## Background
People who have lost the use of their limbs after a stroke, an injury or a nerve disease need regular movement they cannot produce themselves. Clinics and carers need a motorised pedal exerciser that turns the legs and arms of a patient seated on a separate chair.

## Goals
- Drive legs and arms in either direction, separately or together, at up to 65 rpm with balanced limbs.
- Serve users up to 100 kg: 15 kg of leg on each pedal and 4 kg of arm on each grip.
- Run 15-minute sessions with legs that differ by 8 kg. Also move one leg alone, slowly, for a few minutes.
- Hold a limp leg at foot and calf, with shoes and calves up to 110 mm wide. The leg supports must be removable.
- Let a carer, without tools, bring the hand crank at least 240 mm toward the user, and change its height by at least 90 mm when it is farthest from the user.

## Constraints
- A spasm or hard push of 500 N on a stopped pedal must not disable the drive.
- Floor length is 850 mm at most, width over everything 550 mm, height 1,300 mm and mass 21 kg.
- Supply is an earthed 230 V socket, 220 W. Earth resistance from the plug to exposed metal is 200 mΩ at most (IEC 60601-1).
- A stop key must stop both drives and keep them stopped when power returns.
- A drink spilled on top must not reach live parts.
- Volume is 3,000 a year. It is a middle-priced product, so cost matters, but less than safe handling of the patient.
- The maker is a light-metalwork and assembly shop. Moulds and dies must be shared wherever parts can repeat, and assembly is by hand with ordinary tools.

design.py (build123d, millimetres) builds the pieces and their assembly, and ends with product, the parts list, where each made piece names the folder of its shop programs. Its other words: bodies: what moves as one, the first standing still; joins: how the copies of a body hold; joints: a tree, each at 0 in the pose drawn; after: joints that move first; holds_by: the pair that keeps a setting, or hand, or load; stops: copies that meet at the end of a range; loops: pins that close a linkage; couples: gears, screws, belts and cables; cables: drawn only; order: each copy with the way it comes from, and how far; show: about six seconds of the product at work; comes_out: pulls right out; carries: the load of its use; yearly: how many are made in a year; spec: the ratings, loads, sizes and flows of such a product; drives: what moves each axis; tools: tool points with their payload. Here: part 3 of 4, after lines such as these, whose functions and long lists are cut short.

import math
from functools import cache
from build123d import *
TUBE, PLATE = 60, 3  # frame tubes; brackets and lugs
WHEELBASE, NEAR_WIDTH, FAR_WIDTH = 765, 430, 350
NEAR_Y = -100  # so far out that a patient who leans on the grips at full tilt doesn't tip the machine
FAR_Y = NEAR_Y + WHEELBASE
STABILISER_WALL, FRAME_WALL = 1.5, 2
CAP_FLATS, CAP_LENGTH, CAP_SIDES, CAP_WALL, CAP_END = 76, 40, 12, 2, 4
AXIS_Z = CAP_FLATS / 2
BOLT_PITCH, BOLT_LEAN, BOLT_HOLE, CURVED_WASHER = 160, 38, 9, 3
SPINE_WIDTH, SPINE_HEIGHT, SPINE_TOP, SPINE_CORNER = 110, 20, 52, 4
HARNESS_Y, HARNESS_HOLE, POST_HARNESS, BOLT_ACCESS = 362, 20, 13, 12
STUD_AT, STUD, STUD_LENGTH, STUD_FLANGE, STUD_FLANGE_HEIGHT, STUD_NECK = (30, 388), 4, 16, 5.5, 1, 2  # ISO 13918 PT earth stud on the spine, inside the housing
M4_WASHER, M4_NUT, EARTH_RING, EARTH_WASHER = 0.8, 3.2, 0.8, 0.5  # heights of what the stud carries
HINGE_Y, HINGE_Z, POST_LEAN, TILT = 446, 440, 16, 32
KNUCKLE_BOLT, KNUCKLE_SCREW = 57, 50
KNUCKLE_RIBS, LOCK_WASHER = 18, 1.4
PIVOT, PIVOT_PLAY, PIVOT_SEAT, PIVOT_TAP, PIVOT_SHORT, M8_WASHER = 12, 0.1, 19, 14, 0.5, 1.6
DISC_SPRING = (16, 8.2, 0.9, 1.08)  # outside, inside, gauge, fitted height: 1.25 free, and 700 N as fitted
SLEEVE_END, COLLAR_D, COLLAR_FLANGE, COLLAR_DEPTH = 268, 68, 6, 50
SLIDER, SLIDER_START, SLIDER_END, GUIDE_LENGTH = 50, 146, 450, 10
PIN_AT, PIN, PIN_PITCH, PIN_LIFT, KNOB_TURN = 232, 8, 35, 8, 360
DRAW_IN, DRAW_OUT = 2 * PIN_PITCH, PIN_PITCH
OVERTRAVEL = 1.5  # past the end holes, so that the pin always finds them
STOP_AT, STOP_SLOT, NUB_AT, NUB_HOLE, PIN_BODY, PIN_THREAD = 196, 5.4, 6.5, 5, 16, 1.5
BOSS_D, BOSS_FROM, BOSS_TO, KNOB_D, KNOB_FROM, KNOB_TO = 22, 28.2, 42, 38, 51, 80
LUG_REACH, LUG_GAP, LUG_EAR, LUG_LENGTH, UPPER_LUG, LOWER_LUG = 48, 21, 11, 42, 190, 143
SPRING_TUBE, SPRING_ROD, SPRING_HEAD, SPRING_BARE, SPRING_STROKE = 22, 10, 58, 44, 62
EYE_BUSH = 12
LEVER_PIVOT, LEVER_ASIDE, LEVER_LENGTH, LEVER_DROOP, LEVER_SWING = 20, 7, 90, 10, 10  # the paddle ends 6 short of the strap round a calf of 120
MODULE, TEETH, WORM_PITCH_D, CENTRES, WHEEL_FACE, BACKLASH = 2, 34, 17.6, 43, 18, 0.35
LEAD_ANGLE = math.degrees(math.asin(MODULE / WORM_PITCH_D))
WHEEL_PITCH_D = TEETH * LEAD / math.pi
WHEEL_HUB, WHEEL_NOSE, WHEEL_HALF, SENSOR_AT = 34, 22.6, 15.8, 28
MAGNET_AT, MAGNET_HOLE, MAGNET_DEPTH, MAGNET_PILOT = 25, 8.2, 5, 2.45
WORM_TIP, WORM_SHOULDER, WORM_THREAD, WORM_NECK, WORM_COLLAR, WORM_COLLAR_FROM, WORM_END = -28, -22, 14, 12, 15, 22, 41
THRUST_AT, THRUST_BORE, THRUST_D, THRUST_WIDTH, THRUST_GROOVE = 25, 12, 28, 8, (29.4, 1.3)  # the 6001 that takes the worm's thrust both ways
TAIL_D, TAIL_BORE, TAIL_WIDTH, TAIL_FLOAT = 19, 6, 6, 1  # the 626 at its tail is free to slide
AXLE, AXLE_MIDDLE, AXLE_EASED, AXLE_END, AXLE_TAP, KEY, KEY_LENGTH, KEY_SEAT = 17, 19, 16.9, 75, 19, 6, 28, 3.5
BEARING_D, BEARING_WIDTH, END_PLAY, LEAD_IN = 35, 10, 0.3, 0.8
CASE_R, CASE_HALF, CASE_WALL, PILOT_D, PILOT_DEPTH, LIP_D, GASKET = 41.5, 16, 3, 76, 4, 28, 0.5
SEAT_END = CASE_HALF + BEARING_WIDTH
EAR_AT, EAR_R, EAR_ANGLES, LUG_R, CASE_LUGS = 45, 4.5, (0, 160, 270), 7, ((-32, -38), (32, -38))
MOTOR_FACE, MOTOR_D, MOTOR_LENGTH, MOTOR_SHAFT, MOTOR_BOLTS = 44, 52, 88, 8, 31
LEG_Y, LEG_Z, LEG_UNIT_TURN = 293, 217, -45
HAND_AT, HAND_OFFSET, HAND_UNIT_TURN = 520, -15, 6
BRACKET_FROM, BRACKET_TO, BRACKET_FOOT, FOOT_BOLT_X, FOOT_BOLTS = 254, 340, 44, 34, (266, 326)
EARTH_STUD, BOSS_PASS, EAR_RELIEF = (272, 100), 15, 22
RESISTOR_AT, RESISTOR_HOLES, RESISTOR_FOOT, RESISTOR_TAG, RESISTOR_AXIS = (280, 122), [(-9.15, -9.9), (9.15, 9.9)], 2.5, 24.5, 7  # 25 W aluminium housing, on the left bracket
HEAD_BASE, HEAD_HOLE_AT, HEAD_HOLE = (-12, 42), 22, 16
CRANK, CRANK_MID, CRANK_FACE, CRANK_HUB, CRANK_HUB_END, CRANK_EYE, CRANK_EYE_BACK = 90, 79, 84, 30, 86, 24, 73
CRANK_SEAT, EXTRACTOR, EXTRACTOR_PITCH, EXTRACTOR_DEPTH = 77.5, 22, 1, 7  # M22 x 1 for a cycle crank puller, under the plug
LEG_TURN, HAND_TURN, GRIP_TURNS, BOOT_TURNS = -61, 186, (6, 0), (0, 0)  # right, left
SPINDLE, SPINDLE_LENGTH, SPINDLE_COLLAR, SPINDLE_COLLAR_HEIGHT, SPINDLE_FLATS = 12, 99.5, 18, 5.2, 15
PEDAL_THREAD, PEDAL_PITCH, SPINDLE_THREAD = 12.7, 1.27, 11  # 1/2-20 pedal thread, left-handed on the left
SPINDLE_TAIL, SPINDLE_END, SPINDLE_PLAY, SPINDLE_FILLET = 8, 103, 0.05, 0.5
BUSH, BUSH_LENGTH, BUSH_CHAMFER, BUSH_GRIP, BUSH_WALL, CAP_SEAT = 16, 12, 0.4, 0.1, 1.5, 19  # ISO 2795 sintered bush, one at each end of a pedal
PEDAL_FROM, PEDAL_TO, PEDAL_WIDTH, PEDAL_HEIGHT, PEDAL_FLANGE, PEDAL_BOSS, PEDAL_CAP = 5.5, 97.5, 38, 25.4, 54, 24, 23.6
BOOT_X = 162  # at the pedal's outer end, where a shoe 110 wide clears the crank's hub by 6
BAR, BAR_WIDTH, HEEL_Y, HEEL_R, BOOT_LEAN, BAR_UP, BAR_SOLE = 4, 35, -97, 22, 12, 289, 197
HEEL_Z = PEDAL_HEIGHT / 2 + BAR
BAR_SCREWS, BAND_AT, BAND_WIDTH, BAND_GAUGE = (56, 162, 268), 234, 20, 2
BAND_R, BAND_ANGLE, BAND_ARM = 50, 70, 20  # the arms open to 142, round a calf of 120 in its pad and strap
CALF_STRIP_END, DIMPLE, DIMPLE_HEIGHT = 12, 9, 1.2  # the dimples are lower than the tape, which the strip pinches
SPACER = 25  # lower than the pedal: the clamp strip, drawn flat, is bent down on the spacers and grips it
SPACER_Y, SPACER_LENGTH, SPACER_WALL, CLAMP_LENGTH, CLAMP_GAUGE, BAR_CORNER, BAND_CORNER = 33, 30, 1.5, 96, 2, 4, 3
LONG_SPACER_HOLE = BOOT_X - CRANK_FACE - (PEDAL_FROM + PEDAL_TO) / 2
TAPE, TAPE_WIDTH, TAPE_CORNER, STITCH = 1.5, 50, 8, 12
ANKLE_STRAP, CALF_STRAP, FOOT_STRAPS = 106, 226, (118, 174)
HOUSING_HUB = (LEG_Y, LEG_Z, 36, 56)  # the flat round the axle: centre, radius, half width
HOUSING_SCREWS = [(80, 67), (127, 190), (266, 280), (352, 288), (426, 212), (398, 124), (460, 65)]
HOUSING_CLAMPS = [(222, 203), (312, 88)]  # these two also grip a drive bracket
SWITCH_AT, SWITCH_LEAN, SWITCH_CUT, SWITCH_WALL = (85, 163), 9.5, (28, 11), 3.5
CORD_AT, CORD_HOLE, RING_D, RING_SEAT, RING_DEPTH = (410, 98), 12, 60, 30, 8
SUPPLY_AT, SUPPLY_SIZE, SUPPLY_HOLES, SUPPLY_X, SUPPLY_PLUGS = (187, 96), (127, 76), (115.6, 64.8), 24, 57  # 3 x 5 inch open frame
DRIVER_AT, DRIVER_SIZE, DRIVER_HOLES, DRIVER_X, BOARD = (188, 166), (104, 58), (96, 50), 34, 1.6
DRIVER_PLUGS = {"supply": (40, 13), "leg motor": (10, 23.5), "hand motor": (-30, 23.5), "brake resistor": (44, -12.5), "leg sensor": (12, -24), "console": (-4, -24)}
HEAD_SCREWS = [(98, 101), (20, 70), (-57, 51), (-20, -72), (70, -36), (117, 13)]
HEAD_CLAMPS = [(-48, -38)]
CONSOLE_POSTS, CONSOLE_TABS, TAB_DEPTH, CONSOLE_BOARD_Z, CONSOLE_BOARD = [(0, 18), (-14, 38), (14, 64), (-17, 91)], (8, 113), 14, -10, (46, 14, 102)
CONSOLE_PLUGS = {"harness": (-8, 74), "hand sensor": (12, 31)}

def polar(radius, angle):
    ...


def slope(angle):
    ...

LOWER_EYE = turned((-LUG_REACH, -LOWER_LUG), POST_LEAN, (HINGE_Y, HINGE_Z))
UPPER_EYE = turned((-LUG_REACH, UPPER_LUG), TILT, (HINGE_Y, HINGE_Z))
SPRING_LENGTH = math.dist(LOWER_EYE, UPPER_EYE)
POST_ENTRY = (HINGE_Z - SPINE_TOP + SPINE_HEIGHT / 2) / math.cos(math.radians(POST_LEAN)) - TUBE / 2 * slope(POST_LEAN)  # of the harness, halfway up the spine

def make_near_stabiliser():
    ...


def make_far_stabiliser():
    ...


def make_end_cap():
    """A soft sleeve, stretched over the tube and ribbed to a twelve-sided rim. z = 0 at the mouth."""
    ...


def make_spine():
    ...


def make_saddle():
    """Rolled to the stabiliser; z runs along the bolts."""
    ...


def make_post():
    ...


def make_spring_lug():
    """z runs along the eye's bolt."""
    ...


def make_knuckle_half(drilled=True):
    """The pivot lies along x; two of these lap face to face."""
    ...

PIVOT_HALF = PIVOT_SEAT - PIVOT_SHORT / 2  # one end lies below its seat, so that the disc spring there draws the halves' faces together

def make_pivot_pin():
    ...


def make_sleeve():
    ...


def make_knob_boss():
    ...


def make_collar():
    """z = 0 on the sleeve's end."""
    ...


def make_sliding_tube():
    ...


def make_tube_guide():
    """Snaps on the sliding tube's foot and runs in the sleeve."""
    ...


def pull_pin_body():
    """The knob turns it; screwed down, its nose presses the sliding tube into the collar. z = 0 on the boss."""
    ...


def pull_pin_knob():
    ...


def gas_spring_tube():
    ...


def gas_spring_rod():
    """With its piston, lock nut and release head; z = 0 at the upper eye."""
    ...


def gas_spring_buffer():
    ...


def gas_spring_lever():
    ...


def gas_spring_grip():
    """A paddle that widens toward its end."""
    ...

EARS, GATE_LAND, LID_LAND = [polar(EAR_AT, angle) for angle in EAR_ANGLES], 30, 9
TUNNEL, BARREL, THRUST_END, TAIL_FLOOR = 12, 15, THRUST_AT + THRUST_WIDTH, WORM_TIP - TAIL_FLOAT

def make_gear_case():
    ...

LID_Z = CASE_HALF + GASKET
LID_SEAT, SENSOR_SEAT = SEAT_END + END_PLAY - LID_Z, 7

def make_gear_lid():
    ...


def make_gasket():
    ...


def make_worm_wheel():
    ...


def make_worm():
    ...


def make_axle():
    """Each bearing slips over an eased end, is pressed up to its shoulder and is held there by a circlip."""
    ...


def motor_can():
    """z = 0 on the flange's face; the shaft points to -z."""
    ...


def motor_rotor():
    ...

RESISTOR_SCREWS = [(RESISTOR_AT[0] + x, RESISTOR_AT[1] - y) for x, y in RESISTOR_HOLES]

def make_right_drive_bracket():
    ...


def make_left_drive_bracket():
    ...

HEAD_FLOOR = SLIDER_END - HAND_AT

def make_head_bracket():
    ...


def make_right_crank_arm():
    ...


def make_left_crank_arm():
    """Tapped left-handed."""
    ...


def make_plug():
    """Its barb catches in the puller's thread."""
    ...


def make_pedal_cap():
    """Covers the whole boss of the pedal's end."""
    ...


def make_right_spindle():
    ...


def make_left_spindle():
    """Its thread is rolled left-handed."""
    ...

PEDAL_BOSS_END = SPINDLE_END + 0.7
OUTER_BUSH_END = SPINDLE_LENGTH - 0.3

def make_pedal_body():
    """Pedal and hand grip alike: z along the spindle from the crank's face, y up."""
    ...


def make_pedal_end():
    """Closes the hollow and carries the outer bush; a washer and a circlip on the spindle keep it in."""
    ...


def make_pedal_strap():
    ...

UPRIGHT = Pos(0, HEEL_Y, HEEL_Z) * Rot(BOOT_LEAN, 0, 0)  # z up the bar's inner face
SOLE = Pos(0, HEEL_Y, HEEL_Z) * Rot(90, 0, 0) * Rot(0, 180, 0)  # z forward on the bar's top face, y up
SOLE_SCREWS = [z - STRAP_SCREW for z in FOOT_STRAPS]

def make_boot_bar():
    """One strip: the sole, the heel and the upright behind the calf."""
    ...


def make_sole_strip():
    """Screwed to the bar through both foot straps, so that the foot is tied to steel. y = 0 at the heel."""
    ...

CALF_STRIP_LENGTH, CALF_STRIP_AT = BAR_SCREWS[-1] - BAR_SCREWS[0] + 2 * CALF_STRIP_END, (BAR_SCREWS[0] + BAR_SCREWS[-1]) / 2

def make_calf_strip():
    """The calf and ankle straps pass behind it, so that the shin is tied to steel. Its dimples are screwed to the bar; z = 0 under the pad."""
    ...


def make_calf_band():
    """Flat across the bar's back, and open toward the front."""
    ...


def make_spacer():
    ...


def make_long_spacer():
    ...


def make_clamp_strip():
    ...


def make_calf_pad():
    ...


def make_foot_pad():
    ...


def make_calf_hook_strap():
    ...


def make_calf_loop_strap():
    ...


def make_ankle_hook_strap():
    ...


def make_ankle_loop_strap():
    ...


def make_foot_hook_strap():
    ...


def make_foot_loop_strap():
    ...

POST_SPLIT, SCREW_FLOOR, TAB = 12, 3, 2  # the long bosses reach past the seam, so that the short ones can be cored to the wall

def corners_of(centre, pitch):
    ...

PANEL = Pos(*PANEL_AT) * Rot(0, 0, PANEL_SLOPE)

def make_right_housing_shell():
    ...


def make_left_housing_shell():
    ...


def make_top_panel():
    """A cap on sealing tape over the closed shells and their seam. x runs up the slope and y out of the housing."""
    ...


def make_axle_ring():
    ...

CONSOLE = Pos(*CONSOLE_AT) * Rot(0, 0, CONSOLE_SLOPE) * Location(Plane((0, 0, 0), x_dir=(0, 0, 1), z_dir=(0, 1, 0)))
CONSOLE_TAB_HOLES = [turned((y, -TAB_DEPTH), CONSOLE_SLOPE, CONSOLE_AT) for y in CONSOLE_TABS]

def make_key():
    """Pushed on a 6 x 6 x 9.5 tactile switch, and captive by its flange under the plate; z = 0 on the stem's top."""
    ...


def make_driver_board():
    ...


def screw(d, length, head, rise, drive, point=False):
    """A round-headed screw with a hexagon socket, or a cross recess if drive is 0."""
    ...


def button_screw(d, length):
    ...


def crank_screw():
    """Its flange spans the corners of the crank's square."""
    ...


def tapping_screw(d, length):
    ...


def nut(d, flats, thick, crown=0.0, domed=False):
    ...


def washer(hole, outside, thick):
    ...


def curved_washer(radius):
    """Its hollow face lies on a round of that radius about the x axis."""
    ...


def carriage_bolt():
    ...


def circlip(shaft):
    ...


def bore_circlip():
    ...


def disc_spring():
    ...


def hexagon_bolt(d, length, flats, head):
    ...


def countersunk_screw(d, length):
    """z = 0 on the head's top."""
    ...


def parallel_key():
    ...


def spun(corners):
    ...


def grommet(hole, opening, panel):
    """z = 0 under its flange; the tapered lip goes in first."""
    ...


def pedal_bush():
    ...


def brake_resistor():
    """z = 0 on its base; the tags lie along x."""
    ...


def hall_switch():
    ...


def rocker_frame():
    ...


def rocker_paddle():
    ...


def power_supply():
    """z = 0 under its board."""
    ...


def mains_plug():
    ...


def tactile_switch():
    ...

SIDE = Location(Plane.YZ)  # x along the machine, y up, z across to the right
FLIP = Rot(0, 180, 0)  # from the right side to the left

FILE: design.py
POST = Pos(0, HINGE_Y, HINGE_Z) * Rot(POST_LEAN, 0, 0)
COLUMN = Pos(0, HINGE_Y, HINGE_Z) * Rot(TILT, 0, 0)
LEG = SIDE * Pos(LEG_Y, LEG_Z)
HEAD = COLUMN * SIDE * Pos(HAND_OFFSET, HAND_AT)
UNITS = [LEG * Rot(0, 0, LEG_UNIT_TURN), HEAD * Rot(0, 0, HAND_UNIT_TURN)]
AXLES = [LEG * Rot(0, 0, LEG_TURN), HEAD * Rot(0, 0, HAND_TURN - TILT)]
MAGNETS = [axle * Pos(0, MAGNET_AT, WHEEL_FACE / 2 - MAGNET_DEPTH) for axle in AXLES]
WORM_AXES = [unit * Pos(0, CENTRES) * Location(Plane((0, 0, 0), x_dir=(0, -1, 0), z_dir=(1, 0, 0))) for unit in UNITS]
WORMS = [axis * Rot(0, 0, -TEETH * ((90 - turn) % (360 / TEETH))) for axis, turn in zip(WORM_AXES, (LEG_TURN - LEG_UNIT_TURN, HAND_TURN - TILT - HAND_UNIT_TURN))]
MOTORS = [axis * Pos(0, 0, MOTOR_FACE) * Rot(0, 0, 90) for axis in WORM_AXES]
CRANKS = [axle * side for axle in AXLES for side in (Pos(), FLIP)]  # leg right and left, hand right and left
SPINDLES = [crank * Pos(CRANK, 0, CRANK_FACE) for crank in CRANKS]
PEDALS = [Pos((crank * Pos(CRANK, 0, CRANK_FACE)).position) * Rot(turn, 0, 0) * SIDE * side for crank, turn, side in zip(CRANKS, BOOT_TURNS + GRIP_TURNS, (Pos(), FLIP) * 2)]
BOOTS = [Pos((crank * Pos(CRANK, 0, BOOT_X)).position) * Rot(turn, 0, 0) for crank, turn in zip(CRANKS, BOOT_TURNS)]
FOOT_WRAPS = [boot * SOLE * Pos(0, 0, z) * FLIP for boot in BOOTS for z in FOOT_STRAPS]
SPACERS = [boot * Pos(0, y, (PEDAL_HEIGHT - SPACER) / 2) * Rot(0, 0, turn) for boot, turn in zip(BOOTS, (0, 180)) for y in (-SPACER_Y, SPACER_Y)]  # x outward; rear and front
STABILISERS = [Pos(0, NEAR_Y, AXIS_Z) * Rot(-BOLT_LEAN, 0, 0), Pos(0, FAR_Y, AXIS_Z) * Rot(0, 0, 180) * Rot(-BOLT_LEAN, 0, 0)]
BOLTS = [place * Pos(x, 0) for place in STABILISERS for x in (-BOLT_PITCH / 2, BOLT_PITCH / 2)]
CAPS = [Pos(0, y, AXIS_Z) * SIDE * side * Pos(0, 0, width / 2 - CAP_LENGTH) for y, width in ((NEAR_Y, NEAR_WIDTH), (FAR_Y, FAR_WIDTH)) for side in (Pos(), FLIP)]
KNUCKLES = [POST, COLUMN * FLIP]
CROSS_BOLTS = [POST * Pos(0, 0, -KNUCKLE_BOLT) * Rot(0, -90, 0), COLUMN * Pos(0, 0, KNUCKLE_BOLT) * Rot(0, 90, 0)]
PIVOT_ENDS = [POST * SIDE * side * Pos(0, 0, PIVOT_SEAT) for side in (Pos(), FLIP)]
LUGS = [POST * SIDE * Pos(-LUG_REACH, -LOWER_LUG) * Rot(180, 0, 0), COLUMN * SIDE * Pos(-LUG_REACH, UPPER_LUG)]
EYES = [SIDE * Pos(*eye) for eye in (LOWER_EYE, UPPER_EYE)]
SPRING = Pos(0, *LOWER_EYE) * Rot(math.degrees(math.atan2(LOWER_EYE[0] - UPPER_EYE[0], UPPER_EYE[1] - LOWER_EYE[1])), 0, 0)
SPRING_TOP = SPRING * Pos(0, 0, SPRING_LENGTH)
LEVER = SPRING_TOP * Pos(LEVER_ASIDE, 0, -LEVER_PIVOT) * Rot(0, -90 - LEVER_DROOP, 0)
KNOB = COLUMN * Pos(0, 0, PIN_AT) * Rot(-90, 0, 0)
SWITCH = SIDE * Pos(*SWITCH_AT) * Rot(0, 0, 90 - SWITCH_LEAN) * Rot(-90, 0, 0)
CORD = SIDE * Pos(*CORD_AT) * Rot(0, 90, 0)
SUPPLY = SIDE * Pos(*SUPPLY_AT, SUPPLY_X) * Rot(180, 0, 0)
DRIVER = SIDE * Pos(*DRIVER_AT, DRIVER_X) * Rot(180, 0, 0)
FACE = HEAD * CONSOLE
FEET = [Pos(x, y, SPINE_TOP) for x in (FOOT_BOLT_X, -FOOT_BOLT_X) for y in FOOT_BOLTS]
PLUG = Pos(-125, 585, 18.4) * Rot(0, 0, 20) * Rot(-90, 0, 0)
OVER = Rot(180, 0, 0)
LUG_HALF, CHEEK = LUG_GAP / 2 + PLATE, CASE_HALF + PLATE
EARTH = SIDE * Pos(*EARTH_STUD, CHEEK)
FRAME_STUD = Pos(*STUD_AT, SPINE_TOP) * Rot(0, 0, -90)
CORD_EARTH = FRAME_STUD * Pos(0, 0, STUD_FLANGE_HEIGHT + M4_WASHER)  # the cord's earth core lies lowest, under a nut of its own
JUMPER_EARTH = CORD_EARTH * Pos(0, 0, EARTH_RING + EARTH_WASHER + M4_NUT)
EARTH_TERMINALS = [EARTH, CORD_EARTH, JUMPER_EARTH]
RESISTOR = SIDE * Pos(*RESISTOR_AT, -CHEEK) * OVER


def at(place, x=0.0, y=0.0, z=0.0):
    return [round(v, 3) for v in (place * Pos(x, y, z)).position]


def way(place, x=0, y=0, z=0):
    return [round(v, 5) for v in (place * Pos(x, y, z)).position - place.position]


def tilt_at(length):
    a, b = math.hypot(LUG_REACH, UPPER_LUG), math.hypot(LUG_REACH, LOWER_LUG)
    opening = lambda c: math.degrees(math.acos((a * a + b * b - c * c) / (2 * a * b)))
    return round(opening(SPRING_LENGTH) - opening(length), 2)


def copies(name, *numbers):
    return [f"{name}-{n}" for n in numbers]


def put(names, source=None, travel=0, **more):
    return {"put": [names] if isinstance(names, str) else names, **({"from": source, "travel": travel} if source else {}), **more}


def group(name, *steps):
    return {"group": name, "steps": list(steps)}


def made(folder, material, finish, **more):
    return {"folder": folder, "material": material, "finish": finish, **more}


def thread(male, d, pitch, start, end):
    return {"male": male, "d": d, "pitch": pitch, "from": list(start), "to": list(end)}


STEEL, STRONG_STEEL, WHITE, SHELL, TEAL, BLACK = "mild steel S235", "structural steel S355", "#f2f2f0 paint", "#f6f2ef plastic", "#25b5b5 plastic", "#161616 plastic"
GAS_SPRING = "lockable gas spring 10/22, stroke 62 to order, 250 N, rigid in compression, with release head and lever"
PULL_PIN = "screw-down pop pin M16 x 1.5, pin 8, spring loaded, with knob 38"
MOTOR = "brushed DC motor 52 mm, 24 V, 70 W, 2600 rpm, tang shaft, with ball bearings and thermal cut-out"
ROCKER = "lit rocker switch 31 x 14, cut-out 28 x 11, 6 A, 230 V"
RIGHT, LEFT = [1, 0, 0], [-1, 0, 0]
LEG_LOAD, ARM_LOAD = 15, 4  # kg on each pedal and grip, for a user of 100 kg
CRANK_THREADS = [thread(False, PEDAL_THREAD, PEDAL_PITCH, (CRANK, 0, CRANK_FACE - CRANK_MID), (CRANK, 0, CRANK_EYE_BACK - CRANK_MID)),
                 thread(False, EXTRACTOR, EXTRACTOR_PITCH, (0, 0, CRANK_HUB_END - CRANK_MID), (0, 0, CRANK_HUB_END - CRANK_MID - EXTRACTOR_DEPTH))]

PIECES = {
    "Spine": made("spine", STEEL, WHITE),
    "Saddle": made("saddle", STEEL, WHITE),
    "Post": made("post", STEEL, WHITE),
    "Spring lug": made("spring_lug", STEEL, WHITE),
    "Near stabiliser": made("near_stabiliser", STEEL, WHITE),
    "Far stabiliser": made("far_stabiliser", STEEL, WHITE),
    "End cap": made("end_cap", "rubber EPDM", BLACK),
    "Knuckle half": made("knuckle_half", "PA6-GF30", BLACK),
    "Pivot pin": made("pivot_pin", "free-cutting steel 11SMnPb30", "zinc steel"),
    "Sleeve": made("sleeve", STEEL, WHITE),
    "Knob boss": made("knob_boss", STEEL, WHITE, threads=[thread(False, PIN_BODY, PIN_THREAD, (0, 0, BOSS_TO - BOSS_FROM), (0, 0, 0))]),
    "Collar": made("collar", "acetal (POM)", BLACK),
    "Sliding tube": made("sliding_tube", STEEL, WHITE),
    "Tube guide": made("tube_guide", "acetal (POM)", BLACK),
    "Head bracket": made("head_bracket", STEEL, WHITE),
    "Right drive bracket": made("right_drive_bracket", STEEL, "zinc steel"),
    "Left drive bracket": made("left_drive_bracket", STRONG_STEEL, "zinc steel", threads=[thread(False, 3, 0.5, (*hole, -CHEEK), (*hole, -CASE_HALF)) for hole in RESISTOR_SCREWS]),
    "Gear case": made("gear_case", "aluminium A380", "aluminium"),
    "Gear lid": made("gear_lid", "aluminium A380", "aluminium"),
    "Gasket": made("gasket", "card", "#8a7a55 plastic"),
    "Worm": made("worm", "steel C45", "steel"),
    "Worm wheel": made("worm_wheel", "PA6-GF30", BLACK),
    "Axle": made("axle", "steel C45", "blackened steel"),
    **{f"{side} crank arm": made(f"{side.lower()}_crank_arm", "steel C45", "#161616 paint", threads=CRANK_THREADS) for side in ("Right", "Left")},
    **{f"{side} spindle": made(f"{side.lower()}_spindle", "bolt steel 23MnB4", "blackened steel", threads=[thread(True, PEDAL_THREAD, PEDAL_PITCH, (0, 0, -1.5), (0, 0, -SPINDLE_THREAD))]) for side in ("Right", "Left")},
    "Plug": made("plug", "rubber EPDM", BLACK),
    "Pedal cap": made("pedal_cap", "rubber EPDM", BLACK),
    "Pedal body": made("pedal_body", "PP", BLACK),
    "Pedal end": made("pedal_end", "PP", BLACK),
    "Pedal strap": made("pedal_strap", "rubber", "black rubber"),
    "Boot bar": made("boot_bar", STRONG_STEEL, WHITE),
    "Sole strip": made("sole_strip", STEEL, WHITE, threads=[thread(False, 4, 0.7, (0, y, 0), (0, y, PLATE)) for y in SOLE_SCREWS]),
    "Calf strip": made("calf_strip", STEEL, WHITE, threads=[thread(False, 4, 0.7, (0, z - CALF_STRIP_AT, DIMPLE_HEIGHT + PLATE), (0, z - CALF_STRIP_AT, DIMPLE_HEIGHT)) for z in BAR_SCREWS]),
    "Calf band": made("calf_band", STEEL, WHITE),
    "Spacer": made("spacer", STEEL, WHITE),
    "Long spacer": made("long_spacer", STEEL, WHITE),
    "Clamp strip": made("clamp_strip", STRONG_STEEL, WHITE),
    "Calf pad": made("calf_pad", "foam", "#f3f2ef plastic"),
    "Foot pad": made("foot_pad", "foam", "#f3f2ef plastic"),
    **{f"{place} {tape} strap": made(f"{place.lower()}_{tape}_strap", "fabric", "#eeeef8 plastic") for place in ("Calf", "Ankle", "Foot") for tape in ("hook", "loop")},
    "Right housing shell": made("right_housing_shell", "ABS V0", SHELL),
    "Left housing shell": made("left_housing_shell", "ABS V0", SHELL),
    "Top panel": made("top_panel", "ABS V0", TEAL),
    "Axle ring": made("axle_ring", "ABS", TEAL),
    "Right head shell": made("right_head_shell", "ABS", SHELL),
    "Left head shell": made("left_head_shell", "ABS", SHELL),
    "Console plate": made("console_plate", "ABS", SHELL),
    "Overlay": made("overlay", "PET", "#fbfbfb plastic"),
    "Red key": made("key", "ABS", "#d8281e plastic"),
    "Black key": made("key", "ABS", BLACK),
    "Console board": made("console_board", "FR4", "green plastic"),
    "Driver board": made("driver_board", "FR4", "green plastic"),
    "Motor": {"bought": MOTOR, "material": "steel", "finish": "zinc steel", "grams": 500},
    "Motor rotor": {"bought": MOTOR, "material": "steel", "finish": "steel", "grams": 300},
    "Axle bearing outer": {"bought": "BEARING 6003"},
    "Axle bearing inner": {"bought": "BEARING 6003"},
    "Worm bearing outer": {"bought": "BEARING 626"},
    "Worm bearing inner": {"bought": "BEARING 626"},
    "Thrust bearing outer": {"bought": "BEARING 6001"},
    "Thrust bearing inner": {"bought": "BEARING 6001"},
    "Worm circlip": {"bought": "shaft circlip DIN 471 12 x 1, groove 11.5 x 1.1", "material": "spring steel", "finish": "blackened spring steel", "grams": 0.5},
    "Bore circlip": {"bought": "bore circlip DIN 472 28 x 1.2, groove 29.4 x 1.3", "material": "spring steel", "finish": "blackened spring steel", "grams": 1.8},
    "Axle key": {"bought": "parallel key DIN 6885 A 6 x 6 x 28", "material": "steel", "finish": "steel", "grams": 7.5},
    "Circlip": {"bought": "shaft circlip DIN 471 17 x 1, groove 16.2 x 1.1", "material": "spring steel", "finish": "blackened spring steel", "grams": 0.8},
    "Magnet": {"bought": "neodymium ring 8 x 3 x 3, N35, axial", "material": "steel", "finish": "nickel", "grams": 1},
    "Magnet screw": {"bought": "TAPPING 2.9x12"},
    "Hall switch": {"bought": "Hall switch M8 x 1, 5 V, three leads", "material": "brass", "finish": "nickel", "grams": 8, "threads": [thread(True, 8, 1, (0, 0, 0), (0, 0, -14))]},
    "Gas spring tube": {"bought": GAS_SPRING, "material": "steel", "finish": "#161616 paint", "grams": 230},
    "Gas spring rod": {"bought": GAS_SPRING, "material": "steel", "finish": "chrome", "grams": 160},
    "Gas spring buffer": {"bought": GAS_SPRING, "material": "PA6", "finish": BLACK, "grams": 3},
    "Release lever": {"bought": GAS_SPRING, "material": "steel", "finish": "chrome", "grams": 25},
    "Release grip": {"bought": GAS_SPRING, "material": "PA6", "finish": BLACK, "grams": 4},
    "Pull pin body": {"bought": PULL_PIN, "material": "steel", "finish": "zinc steel", "grams": 35, "threads": [thread(True, PIN_BODY, PIN_THREAD, (0, 0, KNOB_FROM - BOSS_TO), (0, 0, SLIDER / 2 + 1 - BOSS_TO))]},
    "Pull pin knob": {"bought": PULL_PIN, "material": "steel pin with a PA6 knob", "finish": BLACK, "grams": 45},
    "Power supply": {"bought": "open frame medical power supply 230 V to 24 V, 16.7 A, 400 W (250 W without a fan), class II, 127 x 76, with fuse and screw terminals at its output", "material": "FR4", "finish": "green plastic", "grams": 390},
    "Brake resistor": {"bought": "wirewound resistor in an aluminium housing, 10 ohm, 25 W", "material": "aluminium", "finish": "aluminium", "grams": 14},
    "Resistor screw": {"bought": "ISO7045 M3x6"},
    "Rocker switch": {"bought": ROCKER, "material": "PA6", "finish": BLACK, "grams": 6},
    "Rocker": {"bought": ROCKER, "material": "PC", "finish": "#c81e14 plastic", "grams": 2},
    "Cord guard": {"bought": "strain relief bush with bend guard for 7 mm cord, 12 mm hole", "material": "PVC", "finish": BLACK, "grams": 6},
    "Mains plug": {"bought": "moulded earthed mains plug, 230 V 10 A, on 2 m of H05VV-F 3G1", "material": "PVC", "finish": BLACK, "grams": 190},
    "Grommet": {"bought": "push-in cable grommet with a tapered lip, bore 15, for a 20 mm hole in 2 mm steel", "material": "rubber", "finish": "black rubber", "grams": 2},
    "Post grommet": {"bought": "push-in cable grommet with a tapered lip, bore 10, for a 13 mm hole in 2 mm steel", "material": "rubber", "finish": "black rubber", "grams": 1},
    "Head grommet": {"bought": "push-in cable grommet with a tapered lip, bore 12, for a 16 mm hole in 3 mm steel", "material": "rubber", "finish": "black rubber", "grams": 1.5},
    "Earth stud": {"bought": "weld stud M4 x 16, ISO 13918 PT, steel 4.8, copper plated", "material": STEEL, "finish": "copper plated steel", "grams": 1.35, "threads": [thread(True, STUD, 0.7, (0, 0, STUD_NECK), (0, 0, STUD_LENGTH))]},
    "Earth washer": {"bought": "serrated lock washer DIN 6798 A 4.3", "material": "spring steel", "finish": "zinc steel", "grams": 0.2},
    "Earth terminal": {"bought": "ring terminal M4, 1 mm2", "material": "copper", "finish": "tin", "grams": 0.8},
    "Key switch": {"bought": "tactile switch 6 x 6 x 9.5, 1.6 N", "material": "PA6", "finish": BLACK, "grams": 0.3},
    "Display": {"bought": "LED display, three digits of 9 mm, common cathode", "material": "PC", "finish": "#4a4a4c plastic", "grams": 3},
    "Carriage bolt": {"bought": "carriage bolt M8 x 75, DIN 603, class 4.6, zinc plated", "material": "steel", "finish": "zinc steel", "grams": 32, "threads": [thread(True, 8, 1.25, (0, 0, -53), (0, 0, -75))]},
    "Saddle washer": {"bought": "curved washer M8 for 66 mm", "material": "steel", "finish": "zinc steel", "grams": 4},
    "Tube washer": {"bought": "curved washer M8 for 60 mm tube", "material": "steel", "finish": "zinc steel", "grams": 4},
    "Pedal bush": {"bought": "sintered bronze bush 12 x 16 x 12", "material": "sintered bronze SINT-A50, oil-soaked", "finish": "bronze, brass-coloured", "grams": 7},
    "Dome nut": {"bought": "DIN1587 M8"},
    "Knuckle bolt": {"bought": "ISO7380 M8x75", "finish": "zinc steel"},
    "Knuckle screw": {"bought": "TAPPING 3.9x13"},
    "Pivot screw": {"bought": "ISO7380 M8x12", "finish": "zinc steel"},  # with a locking patch
    "Disc spring": {"bought": "disc spring DIN 2093 A, 16 x 8.2 x 0.9, 1010 N", "material": "spring steel 51CrV4", "finish": "phosphated, dark grey", "grams": 1.05},
    "Washer": {"bought": "ISO7089 M8"},
    "Lock washer": {"bought": "serrated lock washer NF E 25-511 Z, M8, 8.2 x 16 x 1.4", "material": "spring steel", "finish": "zinc steel", "grams": 1.6},
    "Stop screw": {"bought": "ISO7380 M5x10", "finish": "zinc steel"},
    "Eye bolt": {"bought": "ISO7380 M8x40", "finish": "zinc steel"},
    "Eye bush": {"bought": "steel spacer sleeve 8.1 x 12 x 21", "material": "steel", "finish": "zinc steel", "grams": 10},
    "Eye nut": {"bought": "ISO7040 M8"},
    "Case bolt": {"bought": "ISO7380 M6x50"},
    "Foot bolt": {"bought": "ISO7380 M6x16"},
    "Lock nut": {"bought": "ISO7040 M6"},
    "Lid screw": {"bought": "ISO7045 M4x12"},
    "Motor screw": {"bought": "ISO7045 M4x10"},
    "Earth screw": {"bought": "ISO7045 M4x12"},
    "Earth nut": {"bought": "ISO10511 M4"},
    "Stud washer": {"bought": "ISO7089 M4"},
    "Stud nut": {"bought": "ISO4032 M4"},
    "Crank screw": {"bought": "flanged button screw ISO 7380-2 M8 x 16, class 10.9, with a locking patch", "material": "steel", "finish": "blackened steel", "grams": 11, "threads": [thread(True, 8, 1.25, (0, 0, 0), (0, 0, -16))]},
    "Spindle circlip": {"bought": "shaft circlip DIN 471 8 x 0.8, groove 7.6 x 0.9", "material": "spring steel", "finish": "blackened spring steel", "grams": 0.2},
    "Clamp screw": {"bought": "ISO4017 M5x12", "finish": "zinc steel"},
    "Clamp nut": {"bought": "ISO7040 M5"},
    "Pad screw": {"bought": "ISO7380 M4x8", "finish": "zinc steel"},
    "Sole screw": {"bought": "ISO10642 M4x8", "finish": "zinc steel"},
    "Shell screw": {"bought": "TAPPING 3.9x16"},
    "Board screw": {"bought": "TAPPING 2.9x8"},
}

POSTS = [(SIDE * Pos(*p, split - SCREW_FLOOR) * OVER) for places, split in ((HOUSING_SCREWS, POST_SPLIT), (HOUSING_CLAMPS, CASE_HALF)) for p in places]
POSTS += [HEAD * Pos(*p, SCREW_FLOOR - split) for places, split in ((HEAD_SCREWS, POST_SPLIT), (HEAD_CLAMPS, CASE_HALF)) for p in places]
HOUSING_POSTS = len(HOUSING_SCREWS + HOUSING_CLAMPS)
BOARD_SCREWS = [*[SIDE * Pos(*p, x - BOARD) * OVER for centre, holes, x in ((SUPPLY_AT, SUPPLY_HOLES, SUPPLY_X), (DRIVER_AT, DRIVER_HOLES, DRIVER_X)) for p in corners_of(centre, holes)],
                *[FACE * Pos(*p, CONSOLE_BOARD_Z - BOARD) * OVER for p in CONSOLE_POSTS], *[HEAD * Pos(*p, TAB / 2) for p in CONSOLE_TAB_HOLES]]
KNUCKLE_SCREWS = [knuckle * Pos(0, 0, -KNUCKLE_SCREW) * Rot(turn, 0, 0) for knuckle in KNUCKLES for turn in (90, -90)]


def handed(name, k):
    """Crank k's copy of a piece that comes right and left."""
    return f"{'Right' if k % 2 else 'Left'} {name}-{(k + 1) // 2}"


def gear_unit(n):
    """The copies of gear unit n that stand still, turn with the axle and turn with the motor."""
    two, three = (2 * n - 1, 2 * n), (3 * n - 2, 3 * n - 1, 3 * n)
    still = ([f"{name}-{n}" for name in ("Gear case", "Gear lid", "Gasket", "Motor", "Worm bearing outer", "Thrust bearing outer", "Bore circlip", "Hall switch")] + copies("Lid screw", *three)
             + [c for name in ("Axle bearing outer", "Motor screw", "Case bolt", "Lock nut") for c in copies(name, *two)])
    axle = ([f"{name}-{n}" for name in ("Axle", "Worm wheel", "Magnet", "Magnet screw", "Right crank arm", "Left crank arm", "Right spindle", "Left spindle")]
            + [c for name in ("Axle key", "Axle bearing inner", "Circlip", "Crank screw", "Plug", "Washer", "Spindle circlip") for c in copies(name, *two)])
    return still, axle, [f"{name}-{n}" for name in ("Motor rotor", "Worm", "Worm bearing inner", "Thrust bearing inner", "Worm circlip")]


def gear_unit_joins(n):
    two = (2 * n - 1, 2 * n)
    pressed = [(f"Worm bearing inner-{n}", f"Worm-{n}"), (f"Thrust bearing inner-{n}", f"Worm-{n}"), *[pair for k in two for pair in ((f"Axle bearing inner-{k}", f"Axle-{n}"), (f"Plug-{k}", handed("crank arm", k)))]]
    clipped = [(f"Worm circlip-{n}", f"Worm-{n}"), (f"Bore circlip-{n}", f"Gear case-{n}"), *[pair for k in two for pair in ((f"Circlip-{k}", f"Axle-{n}"), (f"Spindle circlip-{k}", handed("spindle", k)))]]
    return [[*pair, "press"] for pair in pressed] + [[*pair, "snap"] for pair in clipped]


def gear_unit_steps(n):
    """The bearings are pressed on their shafts in the open, and slip into the case, which is packed with synthetic PAO grease."""
    a, b, unit = 2 * n - 1, 2 * n, UNITS[n - 1]
    along, bearing = way(unit, x=1), lambda name, k: [f"{name} bearing outer-{k}", f"{name} bearing inner-{k}"]
    return [put(f"Gear case-{n}"),
            group(f"worm {n}", put(f"Worm-{n}"), put(bearing("Worm", n), way(unit, x=-1), 10), put(bearing("Thrust", n), along, 20), put(f"Worm circlip-{n}", along, 12)),
            put(f"@worm {n}", along, 80), put(f"Bore circlip-{n}", along, 15), put([f"Motor-{n}", f"Motor rotor-{n}"], along, 15), put(copies("Motor screw", a, b), along, 100),
            group(f"axle {n}", put(f"Axle-{n}"), put(f"Axle key-{a}", way(AXLES[n - 1], x=1), 10), put(f"Axle key-{b}", way(AXLES[n - 1], x=-1), 10), put(f"Worm wheel-{n}", RIGHT, 100),
                  put(f"Magnet-{n}", RIGHT, 10), put(f"Magnet screw-{n}", RIGHT, 18), put(bearing("Axle", a), RIGHT, 65), put(bearing("Axle", b), LEFT, 65), put(f"Circlip-{a}", RIGHT, 55), put(f"Circlip-{b}", LEFT, 55)),
            put(f"@axle {n}", RIGHT, 120, lead=round(math.pi * WHEEL_PITCH_D / slope(LEAD_ANGLE)), at=at(unit)), put(f"Gasket-{n}", RIGHT, 70),
            put(f"Gear lid-{n}", RIGHT, 70), put(copies("Lid screw", 3 * n - 2, 3 * n - 1, 3 * n), RIGHT, 20), put(f"Hall switch-{n}", RIGHT, 20)]


def knuckle_steps(n):
    across = way(CROSS_BOLTS[n - 1], z=1)
    back = [-v for v in across]
    return [put(f"Knuckle half-{n}", way(KNUCKLES[n - 1], z=1), 50), put(f"Tube washer-{2 * n - 1}", back, 10), put(f"Tube washer-{2 * n}", across, 10), put(f"Knuckle bolt-{n}", back, 80), put(f"Dome nut-{4 + n}", across, 15),
            *[put(f"Knuckle screw-{k}", way(KNUCKLE_SCREWS[k - 1], z=1), 15) for k in (2 * n - 1, 2 * n)]]


def crank_steps(k):
    """The bare spindle is tightened by its flats; the pedal follows, and its cap comes last."""
    out = RIGHT if k % 2 else LEFT
    return [put(handed("crank arm", k), out, 25), put(f"Crank screw-{k}", out, 28), put(f"Plug-{k}", out, 8), put(handed("spindle", k), out, 15),
            group(f"pedal {k}", put(f"Pedal body-{k}"), put(f"Pedal bush-{2 * k - 1}", LEFT if k % 2 else RIGHT, 15), put(f"Pedal end-{k}", out, 15), put(f"Pedal bush-{2 * k}", out, 20), put(f"Pedal strap-{k}", in_place="opened")),
            put(f"@pedal {k}", out, 105), put(f"Washer-{k}", out, 8), put(f"Spindle circlip-{k}", out, 6), put(f"Pedal cap-{k}", out, 8)]


def boot(n):
    two, three = (2 * n - 1, 2 * n), (3 * n - 2, 3 * n - 1, 3 * n)
    return ([f"{name}-{n}" for name in ("Boot bar", "Sole strip", "Calf strip", "Calf band", "Spacer", "Long spacer", "Clamp strip", "Calf pad", "Foot pad", "Calf hook strap", "Calf loop strap", "Ankle hook strap", "Ankle loop strap")]
            + [c for name in ("Clamp screw", "Clamp nut", "Sole screw", "Foot hook strap", "Foot loop strap") for c in copies(name, *two)] + copies("Pad screw", *three))


def boot_joins(n):
    """Each strap is sewn at its seam only: its lap over the front is hook and loop, and opens by hand."""
    two = (2 * n - 1, 2 * n)
    return [*[[f"{name}-{n}", f"Boot bar-{n}", "weld"] for name in ("Calf band", "Spacer", "Long spacer")], [f"Foot pad-{n}", f"Sole strip-{n}", "glue"], [f"Calf pad-{n}", f"Calf strip-{n}", "glue"],
            *[[f"{place} hook strap-{n}", f"Calf strip-{n}", "glue"] for place in ("Calf", "Ankle")],  # on its back, to place them: their pull bears on the strip
            *[[f"{place} loop strap-{k}", f"{place} hook strap-{k}", "sew"] for place, k in (("Calf", n), ("Ankle", n), ("Foot", two[0]), ("Foot", two[1]))]]


def boot_steps(n):
    place, two, three = BOOTS[n - 1], (2 * n - 1, 2 * n), (3 * n - 2, 3 * n - 1, 3 * n)
    up, down, forward, behind, ahead = way(place, z=1), way(place, z=-1), way(place, y=1), way(place * UPRIGHT, y=-1), way(place * UPRIGHT, y=1)
    return [group(f"calf {n}", put(f"Calf strip-{n}"), put(f"Calf pad-{n}", ahead, 20), *[put([f"Calf {tape} strap-{n}", f"Ankle {tape} strap-{n}"], in_place="wound") for tape in ("hook", "loop")]),
            group(f"foot {n}", put(f"Sole strip-{n}"), put(f"Foot pad-{n}", up, 20), *[put(copies(f"Foot {tape} strap", *two), in_place="wound") for tape in ("hook", "loop")]),
            group(f"boot {n}", put(f"Boot bar-{n}"), put([f"Spacer-{n}", f"Long spacer-{n}"], down, 20), put(f"Calf band-{n}", behind, 80), put(f"@calf {n}", way(place, y=0.7, z=0.7), 200), put(copies("Pad screw", *three), behind, 20),
                  put(f"@foot {n}", forward, 210), put(copies("Sole screw", *two), down, 12), put(copies("Clamp screw", *two), path=[way(place, z=13), way(SPACERS[2 * n - 1], x=25)])),
            put(f"@boot {n}", up, 60), put(f"Clamp strip-{n}", path=[way(place, z=-11), way(place, y=-100)]), put(copies("Clamp nut", *two), down, 12)]


def pedal(k):
    return [f"Pedal body-{k}", f"Pedal end-{k}", f"Pedal strap-{k}", f"Pedal cap-{k}", *copies("Pedal bush", 2 * k - 1, 2 * k)]


KEYS = copies("Red key", 1, 2) + copies("Black key", *range(1, 6))
KEY_SWITCHES = copies("Key switch", *range(1, 8))
HEAD_SHELL_SCREWS = copies("Shell screw", *range(HOUSING_POSTS + 1, len(POSTS) + 1))
TILT_RANGE = [tilt_at(SPRING_LENGTH + SPRING_STROKE - SPRING_BARE), tilt_at(SPRING_LENGTH - SPRING_BARE)]
BOOTS_REACH = BOOT_X + BAR_WIDTH / 2 + polar(BAND_R + BAND_GAUGE, BAND_ANGLE)[1] + polar(BAND_ARM, BAND_ANGLE)[0]
DRAW_RANGE = [-DRAW_IN - OVERTRAVEL, DRAW_OUT + OVERTRAVEL]
UP_COLUMN, UP_SPRING = way(COLUMN, z=1), way(SPRING, z=1)

def cable(d, colour, *runs):
    """runs: (body, place, points in that place), from one end to the other."""
    route = [(body, Vector(at(place, *point))) for body, place, points in runs for point in points]
    legs = [(b - a).normalized() for (_, a), (_, b) in zip(route, route[1:])]
    ways = [legs[0], *[(a + b).normalized() for a, b in zip(legs, legs[1:])], legs[-1]]
    return {"d": d, "finish": f"{colour} rubber", "through": [[body, list(point), [round(v, 3) for v in heading]] for (body, point), heading in zip(route, ways)]}


def inside(*points):
    """In the lower housing: along, up, across."""
    return "frame", SIDE, points


def in_head(*points):
    return "head", HEAD, points


def socket(name, pin=(0, 0), high=11):
    """Out of a plug on the driver board, which stands so high."""
    u, v = (middle + off for middle, off in zip(DRIVER_PLUGS[name], pin))
    return "frame", DRIVER, [(u, v, high), (u, v, high + 5)]


def resistor_tag(end):
    return "frame", RESISTOR, [(end * (RESISTOR_TAG + more), 0, RESISTOR_AXIS) for more in (5, 0)]


def back(run):
    return *run[:2], run[2][::-1]


def up_the_column(x, start):
    """Through the grommet, the spine, the post and the knuckle, and coiled in the sliding tube; x keeps two cables apart."""
    coil = [(*polar(15, start + 90 * k), SLIDER_START + 30 + 12 * k) for k in range(20)]
    return [inside((335, 112, x), (347, 78, x), (360.5, 52, x), (372, 42, x), (392, 40, x), (460, 41, x), (510, 40, x)),
            ("frame", POST, [(x, -36, -POST_ENTRY), (x, -24, -POST_ENTRY), (x, -8, 5 - POST_ENTRY), (x, 3, 22 - POST_ENTRY), (x, 6, -330), (x + 8, 12, -110), (x + 10, 13, -57), (x + 10, 12, -30), (x + 8, 18, -12)]),
            ("column", COLUMN, [(x - 8, 18, 12), (x - 10, 12, 30), (x - 10, 13, 57), (x - 8, 12, 72)]),
            ("head", COLUMN, [(x, 4, SLIDER_START + 4), *coil, (x, 5, SLIDER_END - 18)])]


def supply_plug(end, pin):
    """At the power supply's mains end (-1) or output end (1)."""
    return "frame", SUPPLY, [(end * SUPPLY_PLUGS, pin, z) for z in (BOARD + 11, BOARD + 18)]


def earth_lead(terminal):
    """Out of a ring terminal's barrel."""
    return "frame", terminal, [(15, 0, 1.7), (22, 0, 1.7)]


CORE, CORD_END = 2.3, (358, 78, -9)
CABLES = [
    cable(7, "black", ("frame", PLUG, [(0, 0, -48), (0, 0, -60)]), inside((505, 5, -105), (492, 5, -130), (500, 6, -165), (528, 28, -145), (518, 66, -76), (490, 92, -22), (464, 98, -1), (446, 98, 0), (420, 98, 0), (400, 98, 0), (388, 96, 0), CORD_END)),
    cable(CORE, "brown", inside(CORD_END, (312, 73, -8), (254, 77, -8), (226, 81, -17), (175, 92, -22), (140, 130, -16)), ("frame", SWITCH, [(-9, 0, -40), (-9, 0, -27)])),
    cable(CORE, "brown", ("frame", SWITCH, [(0, 0, -27), (0, 0, -38)]), inside((134, 142, -8), (132, 118, -10), (130, 104, -4)), back(supply_plug(-1, -5))),
    cable(CORE, "blue", inside(CORD_END, (312, 70, -5), (254, 71, -7), (226, 72, -17), (165, 72, -20), (138, 84, -14), (131, 90, -4)), back(supply_plug(-1, 5))),
    cable(CORE, "blue", supply_plug(-1, 4), inside((131, 96, -10), (138, 116, -20), (142, 145, -18), (136, 162, -8)), ("frame", SWITCH, [(9, 0, -36), (9, 0, -27)])),
    cable(CORE, "green", inside(CORD_END, (358, 74, 2), (353, 66, 14), (356, 58, 26)), back(earth_lead(CORD_EARTH))),
    cable(CORE, "green", earth_lead(JUMPER_EARTH), inside((353, 69, 31), (344, 90, 29), (328, 104, 26), (302, 101, 23)), back(earth_lead(EARTH))),
    *[cable(3, colour, supply_plug(1, pin), inside((244 + pin / 2, 106 - pin, -6), (241 + pin / 2, 130, -9), (232, 149 - pin, -3)), back(socket("supply", (0, 0.7 * pin), 17))) for colour, pin in (("red", -4), ("black", 4))],
    *[cable(CORE, colour, socket("leg motor", (2.75 * side, 0), 13.5), inside((212, 141 + 2 * side, 2), (245, 142, 4 * side + 4), (340, 131, 5 * side), (385, 132, 12 * side), (404, 131, 16 * side), (414, 135, 16 * side)), ("frame", MOTORS[0], [(16 * side, -8, MOTOR_LENGTH + 5), (16 * side, -8, MOTOR_LENGTH)]))
      for colour, side in (("red", -1), ("black", 1))],
    cable(CORE, "white", socket("brake resistor", (-1.25, 0)), inside((231, 176, 2), (231, 168, -16), (234, 148, -25), (240, 127, -26)), resistor_tag(-1)),
    cable(CORE, "white", socket("brake resistor", (1.25, 0)), inside((234, 176, 2), (235, 170, -16), (243, 160, -26), (268, 146, -27), (304, 140, -27), (317, 130, -26)), resistor_tag(1)),
    cable(3, "grey", ("frame", UNITS[0], [(0, SENSOR_AT, LID_Z + SENSOR_SEAT + 5), (0, SENSOR_AT, 32)]), inside((302, 246, 41), (260, 246, 36), (218, 238, 14), (202, 212, 2), (200, 195, 6)), back(socket("leg sensor"))),
    cable(5, "black", socket("hand motor"), inside((166, 143, -2), (205, 143, -14), (245, 136, -11), (300, 126, -4)), *up_the_column(-2.5, 180), in_head((21.5, -74, -2.5), (23.5, -63, -2.5), (34, -53, -3), (50, -43, -3), (66, -16, -2), (92, 5, 0), (108, 20, 0))),
    *[cable(CORE, colour, in_head((108, 20, 0), (120, 27, 6 * side), (131, 36, 13 * side), (132, 45, 16 * side)), ("head", MOTORS[1], [(16 * side, -8, MOTOR_LENGTH + 3), (16 * side, -8, MOTOR_LENGTH)])) for colour, side in (("red", -1), ("black", 1))],
    cable(4, "grey", socket("console"), inside((190, 182, 0), (215, 164, -10), (250, 150, -6), (300, 134, 2)), *up_the_column(2.5, 0), in_head((21.5, -74, 2.5), (23.5, -63, 2.5), (34, -53, 3), (50, -43, 3), (60, -18, -8), (64, 18, -28), (66, 56, -31), (67, 82, -22), (58, 95, -11)),
          ("head", FACE, [(CONSOLE_PLUGS["harness"][0], CONSOLE_PLUGS["harness"][1] + y, CONSOLE_BOARD_Z - 4.5) for y in (11, 5)])),
    cable(3, "grey", ("head", UNITS[1], [(0, SENSOR_AT, LID_Z + SENSOR_SEAT + 5), (0, SENSOR_AT, 31)]), in_head((-9, 39, 38), (-22, 56, 32), (-32, 76, 20), (-27, 86, 13)),
          ("head", FACE, [(CONSOLE_PLUGS["hand sensor"][0], CONSOLE_PLUGS["hand sensor"][1] - y, CONSOLE_BOARD_Z - 4.5) for y in (12, 5)])),
]

if __name__ == "__main__":
    ring_6003 = washer(AXLE, 22.8, BEARING_WIDTH), washer(23.2, BEARING_D, BEARING_WIDTH)
    ring_6001 = washer(THRUST_BORE, 17.1, THRUST_WIDTH), washer(17.5, THRUST_D, THRUST_WIDTH)
    ring_626 = washer(TAIL_BORE, 10.2, TAIL_WIDTH), washer(10.6, TAIL_D, TAIL_WIDTH)
    saddle, lug, cap, knuckle, case, lid, gasket = make_saddle(), make_spring_lug(), make_end_cap(), make_knuckle_half(), make_gear_case(), make_gear_lid(), make_gasket()
    worm, wheel, axle, plug, pedal_cap, key = make_worm(), make_worm_wheel(), make_axle(), make_plug(), make_pedal_cap(), make_key()
    right_crank, left_crank, right_spindle, left_spindle = make_right_crank_arm(), make_left_crank_arm(), make_right_spindle(), make_left_spindle()
    pedal_body, pedal_end, pedal_strap, axle_ring = make_pedal_body(), make_pedal_end(), make_pedal_strap(), make_axle_ring()
    bar, band, spacer, strip, calf, foot = make_boot_bar(), make_calf_band(), make_spacer(), make_clamp_strip(), make_calf_pad(), make_foot_pad()
    calf_hook, ankle_hook, foot_hook, sole_strip = make_calf_hook_strap(), make_ankle_hook_strap(), make_foot_hook_strap(), make_sole_strip()
    calf_loop, ankle_loop, foot_loop = make_calf_loop_strap(), make_ankle_loop_strap(), make_foot_loop_strap()
    can, rotor, clip, sensor, switch = motor_can(), motor_rotor(), circlip(AXLE), hall_switch(), tactile_switch()
    dome_nut, lock_nut, plain_washer = nut(8, 13, 6.4, domed=True), nut(6, 10, 5.2, 7), washer(8.4, 16, M8_WASHER)
    shell_screw, board_screw, lid_screw = tapping_screw(3.9, 16), tapping_screw(2.9, 8), screw(4, 12, 8, 3.1, 0)
    calf_strip, long_spacer, bush = make_calf_strip(), make_long_spacer(), pedal_bush()
    guard = spun([(3.5, -8), (8, -8), (8, -5), (6, -5), (6, 0), (8, 0), (8, 4), (6.5, 5), (4.6, 32), (3.5, 32)])
    assembly = Compound(children=[
        make_spine(),  # Spine-1
        *[place * saddle for place in STABILISERS],  # Saddle
        POST * make_post(),  # Post-1
        *[place * lug for place in LUGS],  # Spring lug
        STABILISERS[0] * make_near_stabiliser(),  # Near stabiliser-1
        STABILISERS[1] * make_far_stabiliser(),  # Far stabiliser-1
        *[place * cap for place in CAPS],  # End cap
        *[place * Pos(0, 0, -TUBE / 2) * OVER * carriage_bolt() for place in BOLTS],  # Carriage bolt
        *[place * curved_washer(TUBE / 2 + PLATE) for place in BOLTS],  # Saddle washer
        *[place * Pos(0, 0, TUBE / 2 + PLATE + CURVED_WASHER) * dome_nut for place in BOLTS],  # Dome nut
        Pos(0, HARNESS_Y, SPINE_TOP) * grommet(HARNESS_HOLE, 15, FRAME_WALL),  # Grommet-1
        POST * Pos(0, FRAME_WALL + 0.7 - TUBE / 2, -POST_ENTRY) * Rot(-90, 0, 0) * grommet(POST_HARNESS, 10, FRAME_WALL + 0.5),  # Post grommet-1
        *[place * knuckle for place in KNUCKLES],  # Knuckle half
        *[place * side * curved_washer(TUBE / 2) for place in CROSS_BOLTS for side in (OVER, Pos())],  # Tube washer
        *[place * OVER * Pos(0, 0, TUBE / 2 + CURVED_WASHER) * button_screw(8, 75) for place in CROSS_BOLTS],  # Knuckle bolt
        *[place * Pos(0, 0, TUBE / 2 + CURVED_WASHER) * dome_nut for place in CROSS_BOLTS],  # Dome nut
        *[place * Pos(0, 0, TUBE / 2) * tapping_screw(3.9, 13) for place in KNUCKLE_SCREWS],  # Knuckle screw
        PIVOT_ENDS[0] * Pos(0, 0, -PIVOT_HALF) * make_pivot_pin(),  # Pivot pin-1
        *[place * Pos(0, 0, under) * button_screw(8, 12) for place, under in zip(PIVOT_ENDS, (LOCK_WASHER, M8_WASHER + DISC_SPRING[3]))],  # Pivot screw
        PIVOT_ENDS[0] * washer(8.2, 16, LOCK_WASHER),  # Lock washer-1
        PIVOT_ENDS[1] * Pos(0, 0, M8_WASHER) * disc_spring(),  # Disc spring-1
        COLUMN * make_sleeve(),  # Sleeve-1
        KNOB * Pos(0, 0, BOSS_FROM) * make_knob_boss(),  # Knob boss-1
        KNOB * Pos(0, 0, BOSS_TO) * pull_pin_body(),  # Pull pin body-1
        KNOB * Pos(0, 0, BOSS_TO) * pull_pin_knob(),  # Pull pin knob-1
        COLUMN * Pos(0, 0, SLEEVE_END) * make_collar(),  # Collar-1
        COLUMN * Pos(0, -TUBE / 2 - PLATE, STOP_AT) * Rot(90, 0, 0) * button_screw(5, 10),  # Stop screw-1
        COLUMN * make_sliding_tube(),  # Sliding tube-1
        COLUMN * Pos(0, 0, SLIDER_START) * make_tube_guide(),  # Tube guide-1
        SPRING * gas_spring_tube(),  # Gas spring tube-1
        SPRING_TOP * gas_spring_rod(),  # Gas spring rod-1
        SPRING_TOP * Pos(0, 0, -SPRING_HEAD) * gas_spring_buffer(),  # Gas spring buffer-1
        LEVER * gas_spring_lever(),  # Release lever-1
        LEVER * Pos(0, 0, LEVER_LENGTH) * gas_spring_grip(),  # Release grip-1
        *[eye * Pos(0, 0, -LUG_HALF) * OVER * button_screw(8, 40) for eye in EYES],  # Eye bolt
        *[eye * Pos(0, 0, -LUG_GAP / 2) * washer(8.1, EYE_BUSH, LUG_GAP) for eye in EYES],  # Eye bush
        *[eye * Pos(0, 0, LUG_HALF) * nut(8, 13, 6.8, 9.2) for eye in EYES],  # Eye nut
        HEAD * make_head_bracket(),  # Head bracket-1
        HEAD * Pos(HEAD_HOLE_AT, HEAD_FLOOR + PLATE) * Rot(-90, 0, 0) * grommet(HEAD_HOLE, 12, PLATE),  # Head grommet-1
        SIDE * make_right_drive_bracket(),  # Right drive bracket-1
        SIDE * make_left_drive_bracket(),  # Left drive bracket-1
        *[unit * case for unit in UNITS],  # Gear case
        *[unit * Pos(0, 0, CASE_HALF) * gasket for unit in UNITS],  # Gasket
        *[unit * Pos(0, 0, LID_Z) * lid for unit in UNITS],  # Gear lid
        *[unit * Pos(*ear, LID_Z + CASE_WALL) * lid_screw for unit in UNITS for ear in EARS],  # Lid screw
        *[unit * Pos(0, SENSOR_AT, LID_Z + SENSOR_SEAT) * sensor for unit in UNITS],  # Hall switch
        *[unit * Pos(*hole, -CHEEK) * OVER * button_screw(6, 50) for unit in UNITS for hole in CASE_LUGS],  # Case bolt
        *[unit * Pos(*hole, CHEEK) * lock_nut for unit in UNITS for hole in CASE_LUGS],  # Lock nut
        *[place * Pos(0, 0, -FRAME_WALL) * OVER * button_screw(6, 16) for place in FEET],  # Foot bolt
        *[place * Pos(0, 0, PLATE) * lock_nut for place in FEET],  # Lock nut
        *[place * can for place in MOTORS],  # Motor
        *[place * Pos(x, 0, 3) * screw(4, 10, 8, 3.1, 0) for place in MOTORS for x in (-MOTOR_BOLTS, MOTOR_BOLTS)],  # Motor screw
        *[place * Pos(0, 0, MOTOR_FACE) * rotor for place in WORMS],  # Motor rotor
        *[place * worm for place in WORMS],  # Worm
        *[place * Pos(0, 0, THRUST_AT) * ring_6001[0] for place in WORMS],  # Thrust bearing inner
        *[place * Pos(0, 0, THRUST_AT) * ring_6001[1] for place in WORM_AXES],  # Thrust bearing outer
        *[place * Pos(0, 0, THRUST_END) * circlip(THRUST_BORE) for place in WORMS],  # Worm circlip
        *[place * Pos(0, 0, THRUST_END) * bore_circlip() for place in WORM_AXES],  # Bore circlip
        *[place * Pos(0, 0, WORM_TIP) * ring_626[0] for place in WORMS],  # Worm bearing inner
        *[place * Pos(0, 0, WORM_TIP) * ring_626[1] for place in WORM_AXES],  # Worm bearing outer
        *[place * axle for place in AXLES],  # Axle
        *[place * wheel for place in AXLES],  # Worm wheel
        *[place * Pos(AXLE_MIDDLE / 2 - KEY_SEAT, 0) * parallel_key() for place in CRANKS],  # Axle key
        *[place * washer(3, 8, 3) for place in MAGNETS],  # Magnet
        *[place * Pos(0, 0, 3) * tapping_screw(2.9, 12) for place in MAGNETS],  # Magnet screw
        *[place * Pos(0, 0, CASE_HALF) * ring_6003[0] for place in CRANKS],  # Axle bearing inner
        *[place * Pos(0, 0, CASE_HALF) * ring_6003[1] for place in CRANKS],  # Axle bearing outer
        *[place * Pos(0, 0, SEAT_END) * clip for place in CRANKS],  # Circlip
        *[place * Pos(0, 0, CRANK_MID) * right_crank for place in CRANKS[::2]],  # Right crank arm
        *[place * Pos(0, 0, CRANK_MID) * left_crank for place in CRANKS[1::2]],  # Left crank arm
        *[place * Pos(0, 0, CRANK_SEAT) * crank_screw() for place in CRANKS],  # Crank screw
        *[place * Pos(0, 0, CRANK_HUB_END) * plug for place in CRANKS],  # Plug
        *[place * right_spindle for place in SPINDLES[::2]],  # Right spindle
        *[place * left_spindle for place in SPINDLES[1::2]],  # Left spindle
        *[place * Pos(0, 0, SPINDLE_LENGTH) * plain_washer for place in SPINDLES],  # Washer
        PIVOT_ENDS[1] * plain_washer,  # Washer-5
        *[place * Pos(0, 0, SPINDLE_LENGTH + M8_WASHER) * circlip(SPINDLE_TAIL) for place in SPINDLES],  # Spindle circlip
        *[place * pedal_body for place in PEDALS],  # Pedal body
        *[place * pedal_end for place in PEDALS],  # Pedal end
        *[place * Pos(0, 0, z) * bush for place in PEDALS for z in (PEDAL_FROM, OUTER_BUSH_END - BUSH_LENGTH)],  # Pedal bush
        *[place * pedal_strap for place in PEDALS],  # Pedal strap
        *[place * Pos(0, 0, PEDAL_BOSS_END) * pedal_cap for place in PEDALS],  # Pedal cap
        *[place * bar for place in BOOTS],  # Boot bar
        *[place * UPRIGHT * Pos(0, -BAR - BAND_GAUGE, BAND_AT) * band for place in BOOTS],  # Calf band
        *[place * spacer for place in SPACERS[::2]],  # Spacer
        *[place * Pos(-LONG_SPACER_HOLE, 0) * long_spacer for place in SPACERS[1::2]],  # Long spacer
        *[place * Pos(0, 0, SPACER_WALL - SPACER / 2) * hexagon_bolt(5, 12, 8, 3.5) for place in SPACERS],  # Clamp screw
        *[place * Pos(0, 0, -PEDAL_HEIGHT / 2 - CLAMP_GAUGE) * strip for place in BOOTS],  # Clamp strip
        *[place * Pos(0, y, -PEDAL_HEIGHT / 2 - CLAMP_GAUGE) * OVER * nut(5, 8, 4.7, 6.2) for place in BOOTS for y in (-SPACER_Y, SPACER_Y)],  # Clamp nut
        *[place * Pos(0, HEEL_Y, HEEL_Z + TAPE) * sole_strip for place in BOOTS],  # Sole strip
        *[place * Pos(0, HEEL_Y + y, HEEL_Z - BAR) * OVER * countersunk_screw(4, 8) for place in BOOTS for y in SOLE_SCREWS],  # Sole screw
        *[place * UPRIGHT * Pos(0, DIMPLE_HEIGHT + PLATE, CALF_STRIP_AT) * Rot(90, 0, 0) * calf_strip for place in BOOTS],  # Calf strip
        *[place * UPRIGHT * calf for place in BOOTS],  # Calf pad
        *[place * SOLE * foot for place in BOOTS],  # Foot pad
        *[place * UPRIGHT * Pos(0, 0, CALF_STRAP) * calf_hook for place in BOOTS],  # Calf hook strap
        *[place * UPRIGHT * Pos(0, 0, CALF_STRAP) * calf_loop for place in BOOTS],  # Calf loop strap
        *[place * UPRIGHT * Pos(0, 0, ANKLE_STRAP) * ankle_hook for place in BOOTS],  # Ankle hook strap
        *[place * UPRIGHT * Pos(0, 0, ANKLE_STRAP) * ankle_loop for place in BOOTS],  # Ankle loop strap
        *[place * foot_hook for place in FOOT_WRAPS],  # Foot hook strap
        *[place * foot_loop for place in FOOT_WRAPS],  # Foot loop strap
        *[place * UPRIGHT * Pos(0, -BAR, z) * Rot(90, 0, 0) * button_screw(4, 8) for place in BOOTS for z in BAR_SCREWS],  # Pad screw
        SIDE * make_right_housing_shell(),  # Right housing shell-1
        SIDE * make_left_housing_shell(),  # Left housing shell-1
        SIDE * PANEL * make_top_panel(),  # Top panel-1
        *[LEG * side * Pos(0, 0, HOUSING_HUB[3]) * axle_ring for side in (Pos(), FLIP)],  # Axle ring
        SWITCH * rocker_frame(),  # Rocker switch-1
        SWITCH * rocker_paddle(),  # Rocker-1
        CORD * guard,  # Cord guard-1
        PLUG * mains_plug(),  # Mains plug-1
        SUPPLY * power_supply(),  # Power supply-1
        DRIVER * make_driver_board(),  # Driver board-1
        RESISTOR * brake_resistor(),  # Brake resistor-1
